**Bare frame for a ducted 75 mm quadcopter**

**Who and why**

School clubs and drone-building courses order frames from our catalogue and fit their own motors, electronics and battery. They fly indoors, crash often and want cheap repairs.

**What it must take**
- Four 1103 motors: 14 mm across, four M2 screws on a 9 mm circle. A shaft end 3 mm across projects below the mounting face.
- Four 40 mm propellers, with blades 11 to 13 mm above the motor's mounting face.
- Boards with M2 holes on a 16 mm square, and at least 23 mm of clear height.
- An 8 g camera with a 19 × 19 mm face and M2 side screws. It tilts from 0 to 45 degrees, and its height is set without tools.
- A 35 g battery on a 10 mm strap.

**Targets**
- 75 mm class, measured diagonally between motors.
- The bare frame fits a case pocket of 125 × 105 × 40 mm.
- Frame mass up to 17 g; equipment, battery included, up to 85 g.
- Every propeller guarded all round, with a tip gap of 0.8 mm at most.
- Thrust of 0.7 N from each motor.
- Survives a 10 g landing on one motor mount, and a 10 g stop with one guard against a wall.
- Takes a 25 N push from above as the battery is fitted.
- Flies from -10 to 40 °C.
- A broken guard can be replaced on its own.

**Business**
- 5,000 frames a year.
- Works cost of 10 dollars or less, assembled.
- We are a small metal and plastics shop. There is money for dedicated tooling for two different pieces, and we do not cut carbon-fibre laminate.

# The design

**What the loads come to**

A frame of about 15 g with 85 g of equipment makes a 100 g aircraft. A 10 g stop is then 0.1 kg × 98 m/s² = 9.8 N, so I use 10 N on one motor mount or one guard. Full thrust is 4 × 0.7 = 2.8 N, nearly three times the weight, but only 0.7 N at each motor. Crashes and the 25 N push size the frame; flight does not.

**Four rings and a camera in the 75 mm class**

A 40 mm propeller with 0.5 mm of tip gap needs a 41 mm bore. With its wall and flared lip, each ring is 44.3 mm across. The 19 mm camera has to sit between the front two, because its lower edge reaches below their lips. I put the front motors 67.6 mm apart, which leaves 23.3 mm between lips.

A rectangular layout with that spacing at both ends would measure 84 mm diagonally. I close the rear pair to 49.6 mm instead, with 5.3 mm between lips. The trapezium's diagonal is 76.9 mm, and its outline over the rings is 112 × 94 mm.

**Guards separate from the chassis**

One moulding for the whole frame would have the fewest pieces, but one cracked ring would scrap it, and its tool would span 112 mm. Four separate ducts on a flat chassis need one small tool. Each duct has three screw ears 62 degrees apart, all on its inboard side. Turned to suit, the same duct fits all four places.

Polypropylene is light and bends before it breaks. I specify an impact copolymer grade, since homopolymer turns brittle near 0 °C. The wall is 0.8 mm thick.

**Where the propeller runs**

With the motor's mounting face level with the chassis, the blades would run 11 to 13 mm up, and the ring would have to grow from 9 to about 15 mm. I hang the motor seat below instead: its underside is 8 mm under the deck and its upper face 6.4 mm. The blades then run 4.6 to 6.6 mm above the deck, over the 3 mm ears and inside the 9 mm ring. The bare frame stands on its four seats.

Five arched spokes carry the seat. They widen from about 1.2 mm at the ring to 1.5 mm at the seat, so that they leave the mould. A star-shaped opening clears the shaft end.

**Two plates and three posts**

The chassis is a 1 mm bottom plate. Its arms are 1.6 mm wide and follow the undersides of the rings, so plate and ring stiffen each other. A similar top plate carries the battery on three posts, two beside the camera and one at the tail.

The 25 N push settles the plate material. It lands near the strap slots, within the 70.5 mm between front and rear posts. The front posts together take 13.6 N. At a section 29.5 mm behind them the moment is 401 N·mm, on 10.2 mm of metal between the openings: 401 / (10.2 × 1² / 6) = 236 MPa. 5052-H32 sheet yields at roughly 190 MPa and would take a set. 7075-T6 yields near 500 MPa. Steel of the same thickness would nearly triple the plates' 6 g and break the mass limit. Carbon laminate would save about 2.5 g, but we do not cut it.

The posts are 26 mm long, which gives the boards their height and keeps the frame within the case. They are 3.5 mm aluminium 6061-T6, tapped M2 at both ends.

**A camera that moves under a finger**

A slotted bracket would need a tool for each change of height. The front posts are already there, so a soft polyurethane clip grips each one. Its bore is 0.15 mm under the post. With a modulus of 20 MPa the contact pressure is about 0.28 MPa; over 62 mm² and with friction near 1, that holds 15 to 17 N. A 10 g landing puts only 0.4 N on each clip.

Sleeve and ear are flush on the inboard side, so the camera tilts past the sleeve. Without a camera, the clips slide from plate to plate.

**Making 5,000 a year**

The two tools go to the duct, at 20,000 a year, and the clip, at 10,000. The plates must therefore do without a die. Both are laser-cut from the same sheet, then chamfered at the screw holes, tumbled and anodised. No slot is narrower than the sheet is thick. Posts are turned from bar.

The duct's mould opens along the rotor axis, with 1 degree of draft. The clip's mould parts at half height, and a side pin forms the screw hole. The screws are bought: six M2 × 5 button heads with a locking patch, and twelve 1.4 × 4 thread-forming screws.

**Assembly, wiring and repair**

The frame is built upside down at first. A duct lies on its lip, the bottom plate comes down over its two pegs, and three screws go in. After four ducts come the posts, screwed from the plate's underside. The frame is then turned upright for the clips, the top plate and the last three screws.

Motor leads follow an inboard spoke, pass under the plate and rise through a window to the boards. Aerials should leave at the tail, clear of the metal.

To change a duct, the builder frees its motor and leads and removes three screws. The duct lifts 1 mm and leaves sideways under the top plate.

**Check against the brief**

- **Class:** met as a class size, at 76.9 mm; the 1.9 mm over the nominal figure gives the camera room.
- **Case pocket:** met, at 112 × 94 × 36.3 mm over lips and screw heads.
- **Mass:** met by estimate. The pieces add up to about 15 g, over my first allowance of 13 g but under 17 g.
- **Motor, board and strap fits:** boards and strap met, with 2.2 mm holes on the 16 mm square, 26 mm of clear height against 23, and 12.4 mm slots for the 10 mm strap. The 14 mm motor fits only if its lower edge is slightly chamfered, since the spokes' foot blends begin at a radius of 6.8 mm. The buyer must confirm that edge, or the blends must move outward.
- **Guarding and tip gap:** each ring is closed all round. The gap is 0.56 to 0.6 mm at the blades as drawn. The roundness of moulded rings is to be tested.
- **Thrust with 85 g aboard:** to be tested; it is a fourteenth of the landing load at each seat.
- **Landing on one mount:** to be tested, with little margin. I estimate that the duct starts to yield beside an outer ear at 10 to 12 N. Polypropylene is weaker at 40 °C, which can use up that margin, so the duct must be thickened there and the sum redone warm before its tool is cut.
- **Guard against a wall:** to be tested. A flat wall should leave almost no set, but the ring will touch the blades during the knock; if either is damaged, the ring must be stiffened. A sharp corner may leave about 0.3 mm of set, half the tip gap.
- **25 N push:** the top plate holds, at about 240 MPa against about 500. The push also puts 7.5 N on each front motor seat, so the path through posts, bottom plate and ducts is to be tested.
- **Camera height:** set by hand, over about 5 mm with a level camera and its screws fitted; the grip is to be tested, cold and warm.
- **Camera tilt:** to be tested. At the drawn clip height, a body that reaches up to 6.4 mm ahead of and behind its screws clears the top plate.
- **-10 to 40 °C:** to be tested at both ends. The duct's grade is still to be chosen, and must be rated tough at -10 °C.
- **Guard replaced alone:** met, though its motor must come off too.
- **Cost:** not costed; pieces, finishing and assembly have to be added up against the 10 dollars before tools are ordered. One duct for four places, one clip for both sides and plates without a die serve it.

The weakest case is not among the brief's loads: an upward blow on a ring's outer edge. I estimate yielding from about 4 N. That comes of the thin wall, and the duct is the piece meant to be replaced. But these frames crash often, so the point stays open: the wall must grow, unless the buyer agrees to lose ducts this way.

design.py (build123d, millimetres) builds the pieces and their assembly, and ends with product, the parts list, where each made piece names the folder of its shop programs. Its other words: bodies: what moves as one, the first standing still; joints: a tree, each at 0 in the pose drawn; holds_by: the pair that keeps a setting, or hand, or load; stops: copies that meet at the end of a range; order: each copy with the way it comes from, and how far; show: about six seconds of the product at work; part_of: the larger machine; carries: the load of its use; yearly: how many are made in a year; spec: the ratings, loads, sizes and flows of such a product; tools: tool points with their payload.

FILE: design.py
"""Frame of a ducted 75 mm class quadcopter: two aluminium plates, three posts, four ducts, two camera clips.
The nose points to -y, and y = 0 is the middle of the board stack."""
from functools import cache
from math import acos, cos, degrees, radians, sin, tan

from build123d import *


# Layout
FRONT_ROTOR = (33.8, -22.8)  # axes of the left rotors; the right ones mirror them
REAR_ROTOR = (24.8, 27.0)
FRONT_TURN, REAR_TURN = 149, 228  # where the middle ear of each left duct points
FRONT_POST = (12, -35.0)
REAR_POST = (0, 35.5)
POSTS = [(-FRONT_POST[0], FRONT_POST[1]), FRONT_POST, REAR_POST]

# Duct: z = 0 is the face that lies on the bottom plate, +x points to the middle ear
BORE_R, WALL, DRAFT = 20.5, 0.8, 1  # 0.5 of tip gap to a 40 mm propeller
THROAT_Z, EXIT_LAND, RING_BLEND = 0.9, 0.65, 0.8
FLARE_Z, FLARE_R, FLARE_ANGLE = 6.6, 3.3, 42
SEAT_R, SEAT_DROP, SEAT_T = 6.8, 8.0, 1.6
SEAT_TOP = SEAT_T - SEAT_DROP
MOTOR_PCD, MOTOR_HOLE = 9, 2.2  # 1103 motor base: 4 x M2 on a 9 mm circle
STAR = [(0, -3.8, 0.4), (1.2, -1.2, 2.5), (4.8, 0, 0.4), (1.2, 1.2, 2.5), (0, 3.8, 0.4)]  # clears the motor's shaft end and clip
SPOKES, SPOKE_W, SPOKE_ROOT_R, SPOKE_END_R, SPOKE_EDGE_R, SPOKE_FOOT_R = 5, 1.5, 1.0, 1.5, 0.4, 0.6
DISH_R, WINDOW_TOP = 22, 3
SPOKE_TOP = [(7.1, SEAT_TOP), (13, -0.5), (DISH_R, 2.7)]  # arches, as (radius, z)
SPOKE_UNDER = [(7.6, -SEAT_DROP), (14, -2.1), (BORE_R - 0.3, THROAT_Z)]
NOTCH_TOP, NOTCH_W, NOTCH_R, EAR_NOTCH_H = 2.0, 4.8, 1.5, 0.5
EAR_CIRCLE_R, EAR_SPREAD, EAR_R, EAR_H, EAR_BLEND, EAR_EDGE_R, EAR_DRAFT = 19, 62, 1.6, 3, 4, 0.6, 5
EAR_ANGLES = (-EAR_SPREAD, 0, EAR_SPREAD)
EAR_PILOT, EAR_LEAD = 1.1, 0.3  # for a 1.4 thread-forming screw
PEG_CIRCLE_R, PEG_D, PEG_H, PEG_LEAD, PEG_TAPER = 20.8, 0.9, 0.8, 0.3, 30  # a peg behind each outer ear locates and clocks the duct
PEG_ANGLES = (-EAR_SPREAD, EAR_SPREAD)

# Plates: corners are (x, y, radius) on the left half
PLATE_T, PLATE_MATERIAL = 1.0, "aluminium 7075-T6"  # both are cut from one sheet
M2_HOLE, EAR_HOLE, CUTTER_R = 2.2, 1.7, 0.6  # the ear holes leave 0.15 all round for the duct's shrinkage
HOLE_LEAD = 0.2  # on the side where the screw enters
KEYWAY_W = PEG_D + 0.2  # runs from each outer ear hole out to the duct's peg
ARM_IN_R, ARM_OUT_R = 20.3, 21.9  # the arms run under the ducts' rings
LUG_R, LUG_BLEND, NOSE_LUG_WAY, TAIL_LUG_WAY = 1.8, 0.8, 255, 115
NOSE = [(0, -39.7, 0.6), (8.2, -35.2, 0.8), (11.7, -37.6, 1), (22, -34.1, 0)]
TAIL = [(10, 34.3, 0), (2.6, 35.8, 0.8), (1.6, 38, 1.6), (0, 38, 0)]  # behind the post
NOSE_SLOT = (-35.9, (5.2, -33), 1.5)  # apex, end, width
STACK = 16  # flight stack: 4 x M2 on a 16 x 16 square
SPINE_HOLES = [(-31.4, EAR_HOLE), (-24, M2_HOLE), (14, M2_HOLE)]  # y, diameter
SPINE_BOSS_R = 2.5
FRONT_WINDOW = [(1.2, -29.3, 1.8), (16, -31.7, 0), (16, -10.5, 0), (1.2, -10.5, 3.8)]
FRONT_WINDOW_R = (1.1, 2.6)  # where it meets the arm, fore and aft
SIDE_WINDOW = [(17, -3.3, 2.5), (34.4, -3.3, 0), (31.3, 8, 0), (17, 4.2, 2.5)]
SIDE_WINDOW_R = 1.5
REAR_WINDOW = [(0, 16.3, 20), (9, 15.2, 0), (5, 32.6, 0), (0, 32.6, 0)]
REAR_WINDOW_R = (0.8, 2.6)  # fore and aft
VENT_R, VENT_HEAD_R, VENT_RIB = 8, 3.7, 1.2  # two commas under the stack
STRAP_IN, STRAP_OUT, STRAP_HALF, STRAP_W = 10.2, 11.1, 6.7, 2.1  # three bowed slots round them

TOP_EDGE = [(0, -28.8, 1), (6.3, -30.3, 0.8), (10.1, -37.8, 1.4), (13.8, -37.9, 2), (15.2, -33.5, 1.5), (11, -28.3, 2),
            (9.4, -14.2, 0.6), (11.6, -11.6, 1), (11.6, 4.6, 0.8), (7.2, 7.8, 0.6), (6.1, 20.5, 5), (1.8, 37.7, 1.8), (0, 37.7, 0)]
TOP_WINDOWS = [
    [(0.2, -26.0, CUTTER_R), (7.9, -27.7, CUTTER_R), (7.1, -19.7, CUTTER_R)],
    [(1.2, -10.6, 1), (3.1, -13.6, CUTTER_R), (6.2, -10.8, CUTTER_R), (5.4, -3.7, CUTTER_R), (1.2, -4.9, CUTTER_R)],
    [(1.2, -3.4, CUTTER_R), (5.3, -2.3, CUTTER_R), (3.3, 20.2, 0.9), (1.3, 20.2, 0.9), (1.3, 0.8, 1), (1.9, -0.6, 0.5), (1.2, -1.8, 1)],
]
TAIL_WINDOW = [(0, 25.3, 0), (2.5, 25.3, CUTTER_R), (0, 33.6, CUTTER_R)]
CHEVRONS = [(-22.9, (6, -17.6), 1.4), (-19.1, (5.7, -14), 1.4)]  # apex, end, width
TOP_STRAP_X, TOP_STRAP_Y, TOP_STRAP_L = 9.2, -2.9, 12.4
FINE_W = 1.0
FINE_SLOTS = [((0, -13.9), (0, -11.5)), ((-1.1, -12.8), (1.1, -12.8)), ((-0.6, -15.7), (0.6, -15.7))]  # as wide as the sheet is thick

# Post
POST_D, POST_L, POST_CHAMFER = 3.5, 26, 0.15  # the small chamfer leaves a wide end face to clamp on
M2, M2_PITCH, TAP_DRILL = 2, 0.4, 1.6
THREAD_L, DRILL_L, DRILL_POINT, THREAD_LEAD = 6, 7.5, 118, 0.15

# Camera clip
CLIP_H, CLIP_GRIP, CLIP_LEAD = 6.2, 0.15, 0.3  # drawn unstretched: the bore is CLIP_GRIP under the post, so it slides at about 15 N
CAMERA_W, CAMERA_BACK, CLIP_EAR_T, CLIP_BLEND = 19, 6.7, 1.8, 0.5  # micro camera: 19 wide, M2 side screws
CLIP_D = 2 * FRONT_POST[0] - CAMERA_W  # sleeve and ear are flush inboard, so the camera tilts past the sleeve
CLIP_END, CLIP_CORNER, CLIP_CORNER_R = 9.8, 2.1, 2.2
CLIP_RISE = 14.5

# Screws
HEAD_D, HEAD_H, HEAD_RIM, HEAD_TOP, SOCKET_AF = 3.5, 1.3, 0.3, 1.8, 1.3
SOCKET_DEPTH, POST_SCREW_L = 0.9, 5
EAR_SCREW_D, EAR_SCREW_L, EAR_HEAD_D, EAR_HEAD_H, EAR_SCREW_PITCH = 1.4, 4, 2.6, 0.9, 0.45
RECESS_L, RECESS_W, RECESS_DEPTH = 1.5, 0.35, 0.6

# Heights above the floor, on which the motor seats stand
DECK_Z = SEAT_DROP
ROOF_Z = DECK_Z + POST_L
CLIP_Z = DECK_Z + CLIP_RISE

DUCTS = [(side * x, y, turn if side > 0 else 180 - turn) for (x, y), turn in ((FRONT_ROTOR, FRONT_TURN), (REAR_ROTOR, REAR_TURN)) for side in (1, -1)]


def polar(centre, radius, angle):
    return (centre[0] + radius * cos(radians(angle)), centre[1] + radius * sin(radians(angle)))


EARS = [polar((x, y), EAR_CIRCLE_R, turn + a) for x, y, turn in DUCTS for a in EAR_ANGLES]
KEYWAYS = [(polar((x, y), EAR_CIRCLE_R, turn + a), polar((x, y), PEG_CIRCLE_R, turn + a)) for x, y, turn in DUCTS for a in PEG_ANGLES]
TOP_HOLES = [(at, M2_HOLE) for at in POSTS]
BOTTOM_HOLES = [*TOP_HOLES, *[(at, EAR_HOLE) for at in EARS], *[((0, y), d) for y, d in SPINE_HOLES],
                *[((i * STACK / 2, j * STACK / 2), M2_HOLE) for i in (-1, 1) for j in (-1, 1)]]

# The ring's flare turns about this point, and its lip is a half round
FLARE_CENTRE = (BORE_R + (FLARE_Z - THROAT_Z) * tan(radians(DRAFT)) + FLARE_R, FLARE_Z)
LIP = polar(FLARE_CENTRE, FLARE_R - WALL / 2, 180 - FLARE_ANGLE)


def rounded(corners):
    """A polygon through (x, y, radius) corners."""
    with BuildSketch() as sketch:
        with BuildLine():
            FilletPolyline([c[:2] for c in corners], radius=[c[2] for c in corners], close=True)
        make_face()
    face = sketch.face()
    return face if face.normal_at().Z > 0 else -face


def both_sides(half):
    """The corners of a left half, and their mirror images."""
    return [c for c in half if c[0] or c[2]] + [(-x, y, r) for x, y, r in reversed(half) if x]


def corners_of(sketch):
    """The vertices at which the outline of a sketch in work has a kink."""
    ends = [(edge @ k, edge % k) for edge in sketch.edges() for k in (0, 1)]

    def kinked(vertex):
        ways = [way for at, way in ends if (at - Vector(vertex)).length < 1e-5]
        return ways[0].cross(ways[1]).length > 0.02
    return sketch.vertices().filter_by(kinked)


def chevron(apex, end, width):
    """A V-shaped slot that points to the nose."""
    with BuildSketch() as sketch:
        for side in (1, -1):
            SlotCenterPoint((side * end[0] / 2, (apex + end[1]) / 2), (0, apex), width)
    return sketch.sketch


def slots(ends, width):
    """Straight slots, each between two points."""
    with BuildSketch() as sketch:
        for a, b in ends:
            SlotCenterPoint((Vector(a) + Vector(b)) / 2, b, width)
    return sketch.sketch


def ring_section():
    """The ring's wall: narrowest at the throat, then drafted, with a flared lip."""
    inner = lambda angle: polar(FLARE_CENTRE, FLARE_R, 180 - angle)
    outer = lambda angle: polar(FLARE_CENTRE, FLARE_R - WALL, 180 - angle)
    foot = BORE_R + WALL - THROAT_Z * tan(radians(DRAFT))
    with BuildSketch(Plane.XZ) as section:
        with BuildLine():
            Polyline(inner(DRAFT), (BORE_R, THROAT_Z), (foot - EXIT_LAND, 0), (foot, 0), outer(DRAFT))
            ThreePointArc(outer(DRAFT), outer(FLARE_ANGLE / 2), outer(FLARE_ANGLE))
            ThreePointArc(outer(FLARE_ANGLE), polar(LIP, WALL / 2, 90 - FLARE_ANGLE), inner(FLARE_ANGLE))
            ThreePointArc(inner(FLARE_ANGLE), inner(FLARE_ANGLE / 2), inner(DRAFT))
        make_face()
    return section.sketch


def duct_windows():
    """The five openings between the spokes, drawn upside down: they narrow toward the seat."""
    lean = (WINDOW_TOP + SEAT_DROP) * tan(radians(DRAFT))
    with BuildPart() as windows:
        with BuildSketch(Plane.XY.offset(-WINDOW_TOP)) as plan:
            Circle(BORE_R + WALL / 3)
            Circle(SEAT_R - lean, mode=Mode.SUBTRACT)
            with PolarLocations(0, SPOKES, 180):
                Rectangle(DISH_R, SPOKE_W - 2 * lean, align=(Align.MIN, Align.CENTER), mode=Mode.SUBTRACT)
            fillet(corners_of(plan).filter_by(lambda v: Vector(v).length > BORE_R), SPOKE_END_R)
            fillet(corners_of(plan), SPOKE_ROOT_R)
        extrude(amount=WINDOW_TOP + SEAT_DROP + 1, taper=DRAFT)
    return windows.part


def duct_ear():
    """A screw boss whose flanks sweep into the ring, which lies toward +x, and spread a knock along its wall."""
    wall = BORE_R - EAR_CIRCLE_R
    flank = degrees(acos((wall - EAR_BLEND) / (EAR_R + EAR_BLEND)))
    foot, back = polar((0, 0), EAR_R + EAR_BLEND, flank)[1], 2 * wall
    left, right = polar((0, 0), EAR_R, flank), polar((0, 0), EAR_R, -flank)
    with BuildPart() as ear:
        with BuildSketch(Plane.XY.offset(THROAT_Z)) as plan:
            with BuildLine():
                RadiusArc((wall, foot), left, EAR_BLEND)
                ThreePointArc(left, (-EAR_R, 0), right)
                RadiusArc(right, (wall, -foot), EAR_BLEND)
                Polyline((wall, -foot), (back, -foot), (back, foot), (wall, foot))
            make_face()
        extrude(plan.sketch, amount=EAR_H - THROAT_Z, dir=(0, 0, 1), taper=EAR_DRAFT)
        fillet(ear.edges().group_by(Axis.Z)[-1].filter_by(GeomType.CIRCLE), EAR_EDGE_R)
        extrude(plan.sketch, amount=THROAT_Z, dir=(0, 0, -1))
    return ear.part


def duct_notch(height):
    """A shallow arch through the ring's lower edge, toward +x."""
    with BuildPart() as notch:
        with BuildSketch(Plane.YZ):
            add(rounded(both_sides([(NOTCH_W / 2, 0, 0), (NOTCH_TOP / 2, height, NOTCH_R)])))
        extrude(amount=4 * WALL)
    return notch.part


@cache
def make_duct():
    """Guard ring, five arched spokes, motor seat and three screw ears in one moulding."""
    with BuildPart() as duct:
        # A dish, from which seat and spokes are cut
        with BuildSketch(Plane.XZ) as dish:
            with BuildLine():
                Polyline(SPOKE_TOP[0], (0, SEAT_TOP), (0, -SEAT_DROP), SPOKE_UNDER[0])
                ThreePointArc(*SPOKE_UNDER)
                Polyline(SPOKE_UNDER[-1], (DISH_R, THROAT_Z), SPOKE_TOP[-1])
                ThreePointArc(*SPOKE_TOP)
            make_face()
            fillet(dish.vertices().sort_by_distance(SPOKE_TOP[0])[0], SPOKE_FOOT_R)
        revolve(axis=Axis.Z)
        add(duct_windows(), rotation=(180, 0, 0), mode=Mode.SUBTRACT)
        tops = [e for f in duct.faces() if f.normal_at().Z > 0.3 for e in f.edges()]
        fillet([e for e in tops if tops.count(e) == 1 and Vector((e @ 0.5).X, (e @ 0.5).Y).length < DISH_R - 0.5], SPOKE_EDGE_R)

        # Ears; they and the spokes end inside the ring's wall
        ears = PolarLocations(EAR_CIRCLE_R, len(EAR_ANGLES), -EAR_SPREAD, 2 * EAR_SPREAD, endpoint=True).locations
        with Locations(*ears):
            add(duct_ear())
        Cylinder(BORE_R + WALL / 2, 4 * SEAT_DROP, mode=Mode.INTERSECT)

        # The ring, blended into spokes and ears, and notched under the spokes and the middle ear
        revolve(ring_section(), Axis.Z)
        bore = duct.faces().filter_by(GeomType.CONE).sort_by(SortBy.AREA)[-2]
        fillet(bore.edges().filter_by(GeomType.LINE, reverse=True).filter_by(lambda e: THROAT_Z + 0.1 < e.center().Z < FLARE_Z - 1), RING_BLEND)
        with PolarLocations(BORE_R - 0.2, SPOKES, 180):
            add(duct_notch(THROAT_Z), mode=Mode.SUBTRACT)
        with Locations((EAR_CIRCLE_R + EAR_R - EAR_LEAD, 0)):
            add(duct_notch(EAR_NOTCH_H), mode=Mode.SUBTRACT)

        # Pegs, with tapered tips
        with BuildSketch():
            with Locations(*[polar((0, 0), PEG_CIRCLE_R, a) for a in PEG_ANGLES]):
                Circle(PEG_D / 2)
        extrude(amount=PEG_LEAD - PEG_H)
        extrude(duct.faces(Select.LAST).group_by(Axis.Z)[0], PEG_LEAD, taper=PEG_TAPER)

        # Pilot holes, led in from below
        with Locations(*[place * Rot(180, 0, 0) for place in ears]):
            CounterSinkHole(EAR_PILOT / 2, EAR_PILOT / 2 + EAR_LEAD, EAR_H, 90)

        # Motor seat: four screw holes round a four-pointed opening
        with BuildSketch(Plane.XY.offset(-SEAT_DROP)):
            add(rounded(both_sides(STAR)))
            with PolarLocations(MOTOR_PCD / 2, 4, 45):
                Circle(MOTOR_HOLE / 2)
        extrude(amount=SEAT_T, mode=Mode.SUBTRACT)
    return duct.part


def round_ducts(radius):
    """Discs about the four rotor axes."""
    with BuildSketch() as discs:
        with Locations(*[duct[:2] for duct in DUCTS]):
            Circle(radius)
    return discs.sketch


def bottom_outline():
    """Chevron nose, four bays that follow the ducts, a lug under each ear, and the tail."""
    outer_front, outer_rear = polar(FRONT_ROTOR, EAR_CIRCLE_R, FRONT_TURN - EAR_SPREAD), polar(REAR_ROTOR, EAR_CIRCLE_R, REAR_TURN + EAR_SPREAD)
    with BuildSketch() as bays:
        for rotor, turn, end, way in ((FRONT_ROTOR, FRONT_TURN, EAR_SPREAD, NOSE_LUG_WAY), (REAR_ROTOR, REAR_TURN, -EAR_SPREAD, TAIL_LUG_WAY)):
            with Locations(rotor):
                Circle(ARM_IN_R)
            for angle, out in [(0, turn), (end, turn + end), (end, way)]:
                ear = polar(rotor, EAR_CIRCLE_R, turn + angle)
                SlotCenterPoint(polar(ear, LUG_R, out), ear, 2 * LUG_R, mode=Mode.SUBTRACT)
        mirror(about=Plane.YZ)
    with BuildSketch() as outline:
        add(rounded(both_sides([*NOSE, (*FRONT_ROTOR, 0), (*outer_front, 0), (*outer_rear, 0), (*REAR_ROTOR, 0), *TAIL])))
        add(bays.sketch, mode=Mode.SUBTRACT)
        for side in (1, -1):  # the tie between the outer lugs
            a, b = (Vector(side * x, y) for x, y in (outer_front, outer_rear))
            SlotCenterPoint((a + b) / 2, a, 2 * LUG_R)
        fillet(corners_of(outline), LUG_BLEND)
    return outline.sketch


def bottom_windows():
    """The openings of the bottom plate."""
    with BuildSketch() as front:
        add(rounded(FRONT_WINDOW))
        add(round_ducts(ARM_OUT_R), mode=Mode.SUBTRACT)
        with Locations((0, SPINE_HOLES[1][0])):
            Circle(SPINE_BOSS_R, mode=Mode.SUBTRACT)
        fillet(corners_of(front).sort_by(Axis.Y)[-1], FRONT_WINDOW_R[1])
        fillet(corners_of(front), FRONT_WINDOW_R[0])
    with BuildSketch() as side:
        add(rounded(SIDE_WINDOW))
        add(round_ducts(ARM_OUT_R), mode=Mode.SUBTRACT)
        fillet(corners_of(side), SIDE_WINDOW_R)
    with BuildSketch() as rear:
        add(rounded(both_sides(REAR_WINDOW)))
        add(round_ducts(ARM_OUT_R), mode=Mode.SUBTRACT)
        fillet(corners_of(rear).group_by(Axis.Y)[-1], REAR_WINDOW_R[1])
        fillet(corners_of(rear), REAR_WINDOW_R[0])
    with BuildSketch() as comma:
        Circle(VENT_R)
        Rectangle(VENT_R, 2 * VENT_R, align=(Align.MIN, Align.CENTER), mode=Mode.SUBTRACT)
        with Locations((0, VENT_R - VENT_HEAD_R)):
            Circle(VENT_HEAD_R + VENT_RIB, mode=Mode.SUBTRACT)
        with Locations((0, VENT_HEAD_R - VENT_R)):
            Circle(VENT_HEAD_R)
        fillet(corners_of(comma), CUTTER_R)
    with BuildSketch() as windows:
        add([front.sketch, side.sketch])
        mirror(about=Plane.YZ)
        add([rear.sketch, chevron(*NOSE_SLOT)])
        with PolarLocations(0, 2):
            add(comma.sketch)
        for turn in (0, 90, 180):
            SlotArc(Edge.make_three_point_arc((STRAP_OUT, -STRAP_HALF), (STRAP_IN, 0), (STRAP_OUT, STRAP_HALF)), STRAP_W, rotation=turn)
    return windows.sketch


@cache
def make_bottom_plate():
    """The chassis; its underside is z = 0, and its screws enter there."""
    with BuildPart() as plate:
        extrude(bottom_outline(), PLATE_T, dir=(0, 0, 1))
        extrude(bottom_windows(), PLATE_T, dir=(0, 0, 1), mode=Mode.SUBTRACT)
        extrude(slots(KEYWAYS, KEYWAY_W), PLATE_T, dir=(0, 0, 1), mode=Mode.SUBTRACT)
        for at, d in BOTTOM_HOLES:
            with Locations(Pos(at) * Rot(180, 0, 0)):
                CounterSinkHole(d / 2, d / 2 + HOLE_LEAD, PLATE_T, 90)
    return plate.part


def top_outline():
    """Two front lobes, a waist, the strap wings and a pointed tail."""
    return rounded(both_sides(TOP_EDGE))


def top_windows():
    """The openings of the top plate: lightening windows, chevrons and two slots for a battery strap."""
    with BuildSketch() as windows:
        add([rounded(corners) for corners in TOP_WINDOWS])
        with Locations((TOP_STRAP_X, TOP_STRAP_Y)):
            SlotOverall(TOP_STRAP_L, STRAP_W, rotation=90)
        mirror(about=Plane.YZ)
        add(rounded(both_sides(TAIL_WINDOW)))
        for slot in CHEVRONS:
            add(chevron(*slot))
    return windows.sketch


@cache
def make_top_plate():
    """The roof over boards and camera, which ties the three posts together."""
    with BuildPart() as plate:
        extrude(top_outline(), PLATE_T, dir=(0, 0, 1))
        extrude(top_windows(), PLATE_T, dir=(0, 0, 1), mode=Mode.SUBTRACT)
        extrude(slots(FINE_SLOTS, FINE_W), PLATE_T, dir=(0, 0, 1), mode=Mode.SUBTRACT)
        for at, d in TOP_HOLES:
            with Locations((*at, PLATE_T)):
                CounterSinkHole(d / 2, d / 2 + HOLE_LEAD, PLATE_T, 90)
    return plate.part


@cache
def make_post():
    """A round column, tapped M2 at both ends."""
    point = TAP_DRILL / 2 / tan(radians(DRILL_POINT / 2))
    with BuildPart() as post:
        Cylinder(POST_D / 2, POST_L, align=(Align.CENTER, Align.CENTER, Align.MIN))
        chamfer(post.edges().filter_by(GeomType.CIRCLE), POST_CHAMFER)
        with BuildSketch(Plane.XZ):
            Polygon((0, 0), (M2 / 2 + THREAD_LEAD, 0), (M2 / 2, THREAD_LEAD), (M2 / 2, THREAD_L), (TAP_DRILL / 2, THREAD_L),
                    (TAP_DRILL / 2, DRILL_L), (0, DRILL_L + point), align=None)
            mirror(about=Plane.XZ.offset(-POST_L / 2))
        revolve(axis=Axis.Z, mode=Mode.SUBTRACT)
    return post.part


@cache
def make_camera_clip():
    """A soft sleeve that grips a front post, with an ear for the camera's side screw. Turned over, it serves the other side."""
    with BuildPart() as clip:
        with BuildSketch() as plan:
            Circle(CLIP_D / 2)
            with Locations((-CLIP_D / 2, 0)):
                Rectangle(CLIP_EAR_T, CLIP_END, align=(Align.MIN, Align.MIN))
            fillet(corners_of(plan).filter_by(lambda v: v.Y < CLIP_D), CLIP_BLEND)
        extrude(amount=CLIP_H / 2, taper=DRAFT)
        chamfer(clip.edges().group_by(Axis.Z)[-1].sort_by(Axis.Y)[-1], CLIP_CORNER)
        fillet(clip.edges().filter_by(Axis.X).filter_by(lambda e: e.center().Y > CAMERA_BACK and e.center().Z > 0), CLIP_CORNER_R)
        mirror(about=Plane.XY)
        with Locations(Pos(0, 0, CLIP_H / 2), Pos(0, 0, -CLIP_H / 2) * Rot(180, 0, 0)):
            CounterSinkHole((POST_D - CLIP_GRIP) / 2, (POST_D - CLIP_GRIP) / 2 + CLIP_LEAD, CLIP_H / 2, 90)
        with Locations(Plane.YZ * Pos(CAMERA_BACK, 0)):
            Hole(M2 / 2)
    return clip.part


def make_post_screw():
    """Button head socket screw, M2."""
    with BuildPart() as screw:
        with BuildSketch(Plane.XZ):
            with BuildLine():
                Polyline((HEAD_TOP / 2, HEAD_H), (0, HEAD_H), (0, -POST_SCREW_L), (TAP_DRILL / 2, -POST_SCREW_L),
                         (M2 / 2, M2_PITCH / 2 - POST_SCREW_L), (M2 / 2, 0), (HEAD_D / 2, 0), (HEAD_D / 2, HEAD_RIM))
                RadiusArc((HEAD_D / 2, HEAD_RIM), (HEAD_TOP / 2, HEAD_H), -HEAD_H)
            make_face()
        revolve(axis=Axis.Z)
        with BuildSketch(Plane.XY.offset(HEAD_H)):
            RegularPolygon(SOCKET_AF / 2, 6, major_radius=False)
        extrude(amount=-SOCKET_DEPTH, mode=Mode.SUBTRACT)
    return screw.part


def make_duct_screw():
    """Pan head thread-forming screw with a cross recess and a flat tip."""
    with BuildPart() as screw:
        Cylinder(EAR_HEAD_D / 2, EAR_HEAD_H, align=(Align.CENTER, Align.CENTER, Align.MIN))
        fillet(screw.edges().sort_by(Axis.Z)[-1], EAR_HEAD_H / 2)
        Cylinder(EAR_SCREW_D / 2, EAR_SCREW_L, align=(Align.CENTER, Align.CENTER, Align.MAX))
        chamfer(screw.edges().sort_by(Axis.Z)[0], EAR_SCREW_PITCH / 2)
        with BuildSketch(Plane.XY.offset(EAR_HEAD_H)):
            with PolarLocations(0, 2, angular_range=180):
                Rectangle(RECESS_L, RECESS_W)
        extrude(amount=-RECESS_DEPTH, mode=Mode.SUBTRACT)
    return screw.part


if __name__ == "__main__":
    bottom_plate, top_plate, duct, post = make_bottom_plate(), make_top_plate(), make_duct(), make_post()
    clip, post_screw, duct_screw = make_camera_clip(), make_post_screw(), make_duct_screw()
    assembly = Compound(children=[
        Location((0, 0, DECK_Z - PLATE_T)) * bottom_plate,  # Bottom plate-1
        Location((0, 0, ROOF_Z)) * top_plate,  # Top plate-1
        *[Location((x, y, DECK_Z), (0, 0, turn)) * duct for x, y, turn in DUCTS],  # Duct
        *[Location((*at, DECK_Z)) * post for at in POSTS],  # Post
        Location((*POSTS[0], CLIP_Z), (0, 180, 0)) * clip,  # Camera clip-1
        Location((*POSTS[1], CLIP_Z)) * clip,  # Camera clip-2
        *[Location((*at, DECK_Z - PLATE_T), (180, 0, 0)) * post_screw for at in POSTS],  # Post screw
        *[Location((*at, ROOF_Z + PLATE_T)) * post_screw for at in POSTS],  # Post screw
        *[Location((*at, DECK_Z - PLATE_T), (180, 0, 0)) * duct_screw for at in EARS],  # Duct screw
    ])

CLIP_TRAVEL = [CLIP_H / 2 - CLIP_RISE, POST_L - CLIP_RISE - CLIP_H / 2]
THRUST = 0.7  # newtons from each motor at full throttle
CLIMB_G = 3  # what the equipment weighs at full throttle, in times its weight at rest
KNOCK = 10  # newtons: the 98 g aircraft at 10 g, landing on one motor seat or flying one ring into a wall
THUMB = 25  # newtons: the battery is pressed on and strapped down, or stops at 70 g
CLIPS = [("right clip", "Camera clip-1", "Post-1", POSTS[0]), ("left clip", "Camera clip-2", "Post-2", POSTS[1])]


def screwed_on(copy, screw, index, count):
    """A piece meets the bottom plate, and at once gets its screws. The frame is built upside down: a duct lies on its lip,
    one arm lowers the plate over its pegs, and the other drives the screws toward the bench."""
    return [{"put": [copy], "from": [0, 0, 1], "travel": 20},
            {"put": [f"{screw}-{index * count + k + 1}" for k in range(count)], "from": [0, 0, -1], "travel": 15}]


product = {
    "name": "Ducted 75 mm whoop frame",
    "yearly": 5000,
    "part_of": "75 mm brushless quadcopter",
    "pieces": {
        "Bottom plate": {"folder": "bottom_plate", "material": PLATE_MATERIAL, "finish": "black anodised"},
        "Top plate": {"folder": "top_plate", "material": PLATE_MATERIAL, "finish": "black anodised"},
        "Duct": {"folder": "duct", "material": "PP", "finish": "#e9ece0 plastic"},
        "Post": {"folder": "post", "material": "aluminium 6061-T6", "finish": "black anodised",
                 "threads": [{"male": False, "d": M2, "pitch": M2_PITCH, "from": [0, 0, z], "to": [0, 0, z + way * THREAD_L]} for z, way in ((0, 1), (POST_L, -1))]},
        "Camera clip": {"folder": "camera_clip", "material": "TPU", "finish": "black plastic"},
        "Post screw": {"bought": "button head socket screw M2x5 with nylon locking patch", "material": "steel", "finish": "blackened steel",
                       "threads": [{"male": True, "d": M2, "pitch": M2_PITCH, "from": [0, 0, 0], "to": [0, 0, -POST_SCREW_L]}]},
        "Duct screw": {"bought": "pan head thread-forming screw 1.4x4", "material": "steel", "finish": "blackened steel",
                       "threads": [{"male": True, "d": EAR_SCREW_D, "pitch": -EAR_SCREW_PITCH, "from": [0, 0, 0], "to": [0, 0, -EAR_SCREW_L]}]},
    },
    "bodies": {"frame": ["Bottom plate-1"], **{name: [copy] for name, copy, _, _ in CLIPS}},
    # Each clip slides from plate to plate, and turns all round while it is above the duct and holds no camera
    "joints": [{"name": name, "type": "turn-slide", "on": "frame", "moves": name, "at": [*at, CLIP_Z], "axis": [0, 0, 1],
                "range": CLIP_TRAVEL, "holds_by": [copy, on]} for name, copy, on, at in CLIPS],
    "stops": [{"joint": f"{name}.slide", "at": end, "between": [copy, plate]}
              for name, copy, _, _ in CLIPS for end, plate in zip(CLIP_TRAVEL, ("Bottom plate-1", "Top plate-1"))],
    # The frame is sold bare: motors, propellers, boards, camera and battery are the builder's, so it has no drives or cables
    "tools": [{"on": "Bottom plate-1", "at": [0, 0, DECK_Z], "payload_kg": 0.085}],
    "carries": [
        {"on": ["Top plate-1"], "newtons": 0.35 * CLIMB_G},  # battery
        {"on": ["Bottom plate-1"], "newtons": 0.25 * CLIMB_G},  # boards
        {"on": ["Camera clip-1", "Camera clip-2"], "newtons": 0.08 * CLIMB_G},  # camera
        {"on": [f"Duct-{k + 1}" for k in range(len(DUCTS))], "newtons": 0.16 * CLIMB_G},  # motors and propellers
    ],
    "spec": {
        "grams": 13,
        "mates": [["Bottom plate-1", f"holes {STACK}"], *[[f"Duct-{k + 1}", f"PCD {MOTOR_PCD}"] for k in range(len(DUCTS))]],
        "loads": [
            *[{"on": f"Duct-{k + 1}", "newtons": newtons, "way": [0, 0, 1], "at": [x, y, z]}
              for k, (x, y, _) in enumerate(DUCTS) for newtons, z in ((THRUST, SEAT_T), (KNOCK, 0))],
            *[{"on": f"Duct-{k + 1}", "newtons": KNOCK, "way": [*polar((0, 0), 1, turn), 0], "at": [*polar((x, y), -LIP[0], turn), DECK_Z + LIP[1]]}
              for k, (x, y, turn) in enumerate(DUCTS)],
            {"on": "Top plate-1", "newtons": THUMB, "way": [0, 0, -1], "at": [0, TOP_STRAP_Y, ROOF_Z + PLATE_T]},
        ],
    },
    "order": [
        {"put": ["Bottom plate-1"]},
        *[step for k in range(len(DUCTS)) for step in screwed_on(f"Duct-{k + 1}", "Duct screw", k, len(EAR_ANGLES))],
        *[step for k in range(len(POSTS)) for step in screwed_on(f"Post-{k + 1}", "Post screw", k, 1)],
        {"put": ["Camera clip-1", "Camera clip-2"], "from": [0, 0, 1], "travel": 20},
        {"put": ["Top plate-1"], "from": [0, 0, 1], "travel": 15},
        {"put": ["Post screw-4", "Post screw-5", "Post screw-6"], "from": [0, 0, 1], "travel": 15},
    ],
    "show": [
        {"move": {"right clip.turn": 45, "left clip.turn": -45}, "seconds": 1},
        {"move": {"right clip.turn": 0, "left clip.turn": 0}, "seconds": 1},
        {"move": {"right clip.slide": 8, "left clip.slide": 8}, "seconds": 1},
        {"move": {"right clip.slide": -11, "left clip.slide": -11}, "seconds": 2},
        {"move": {"right clip.slide": 0, "left clip.slide": 0}, "seconds": 1},
    ],
}
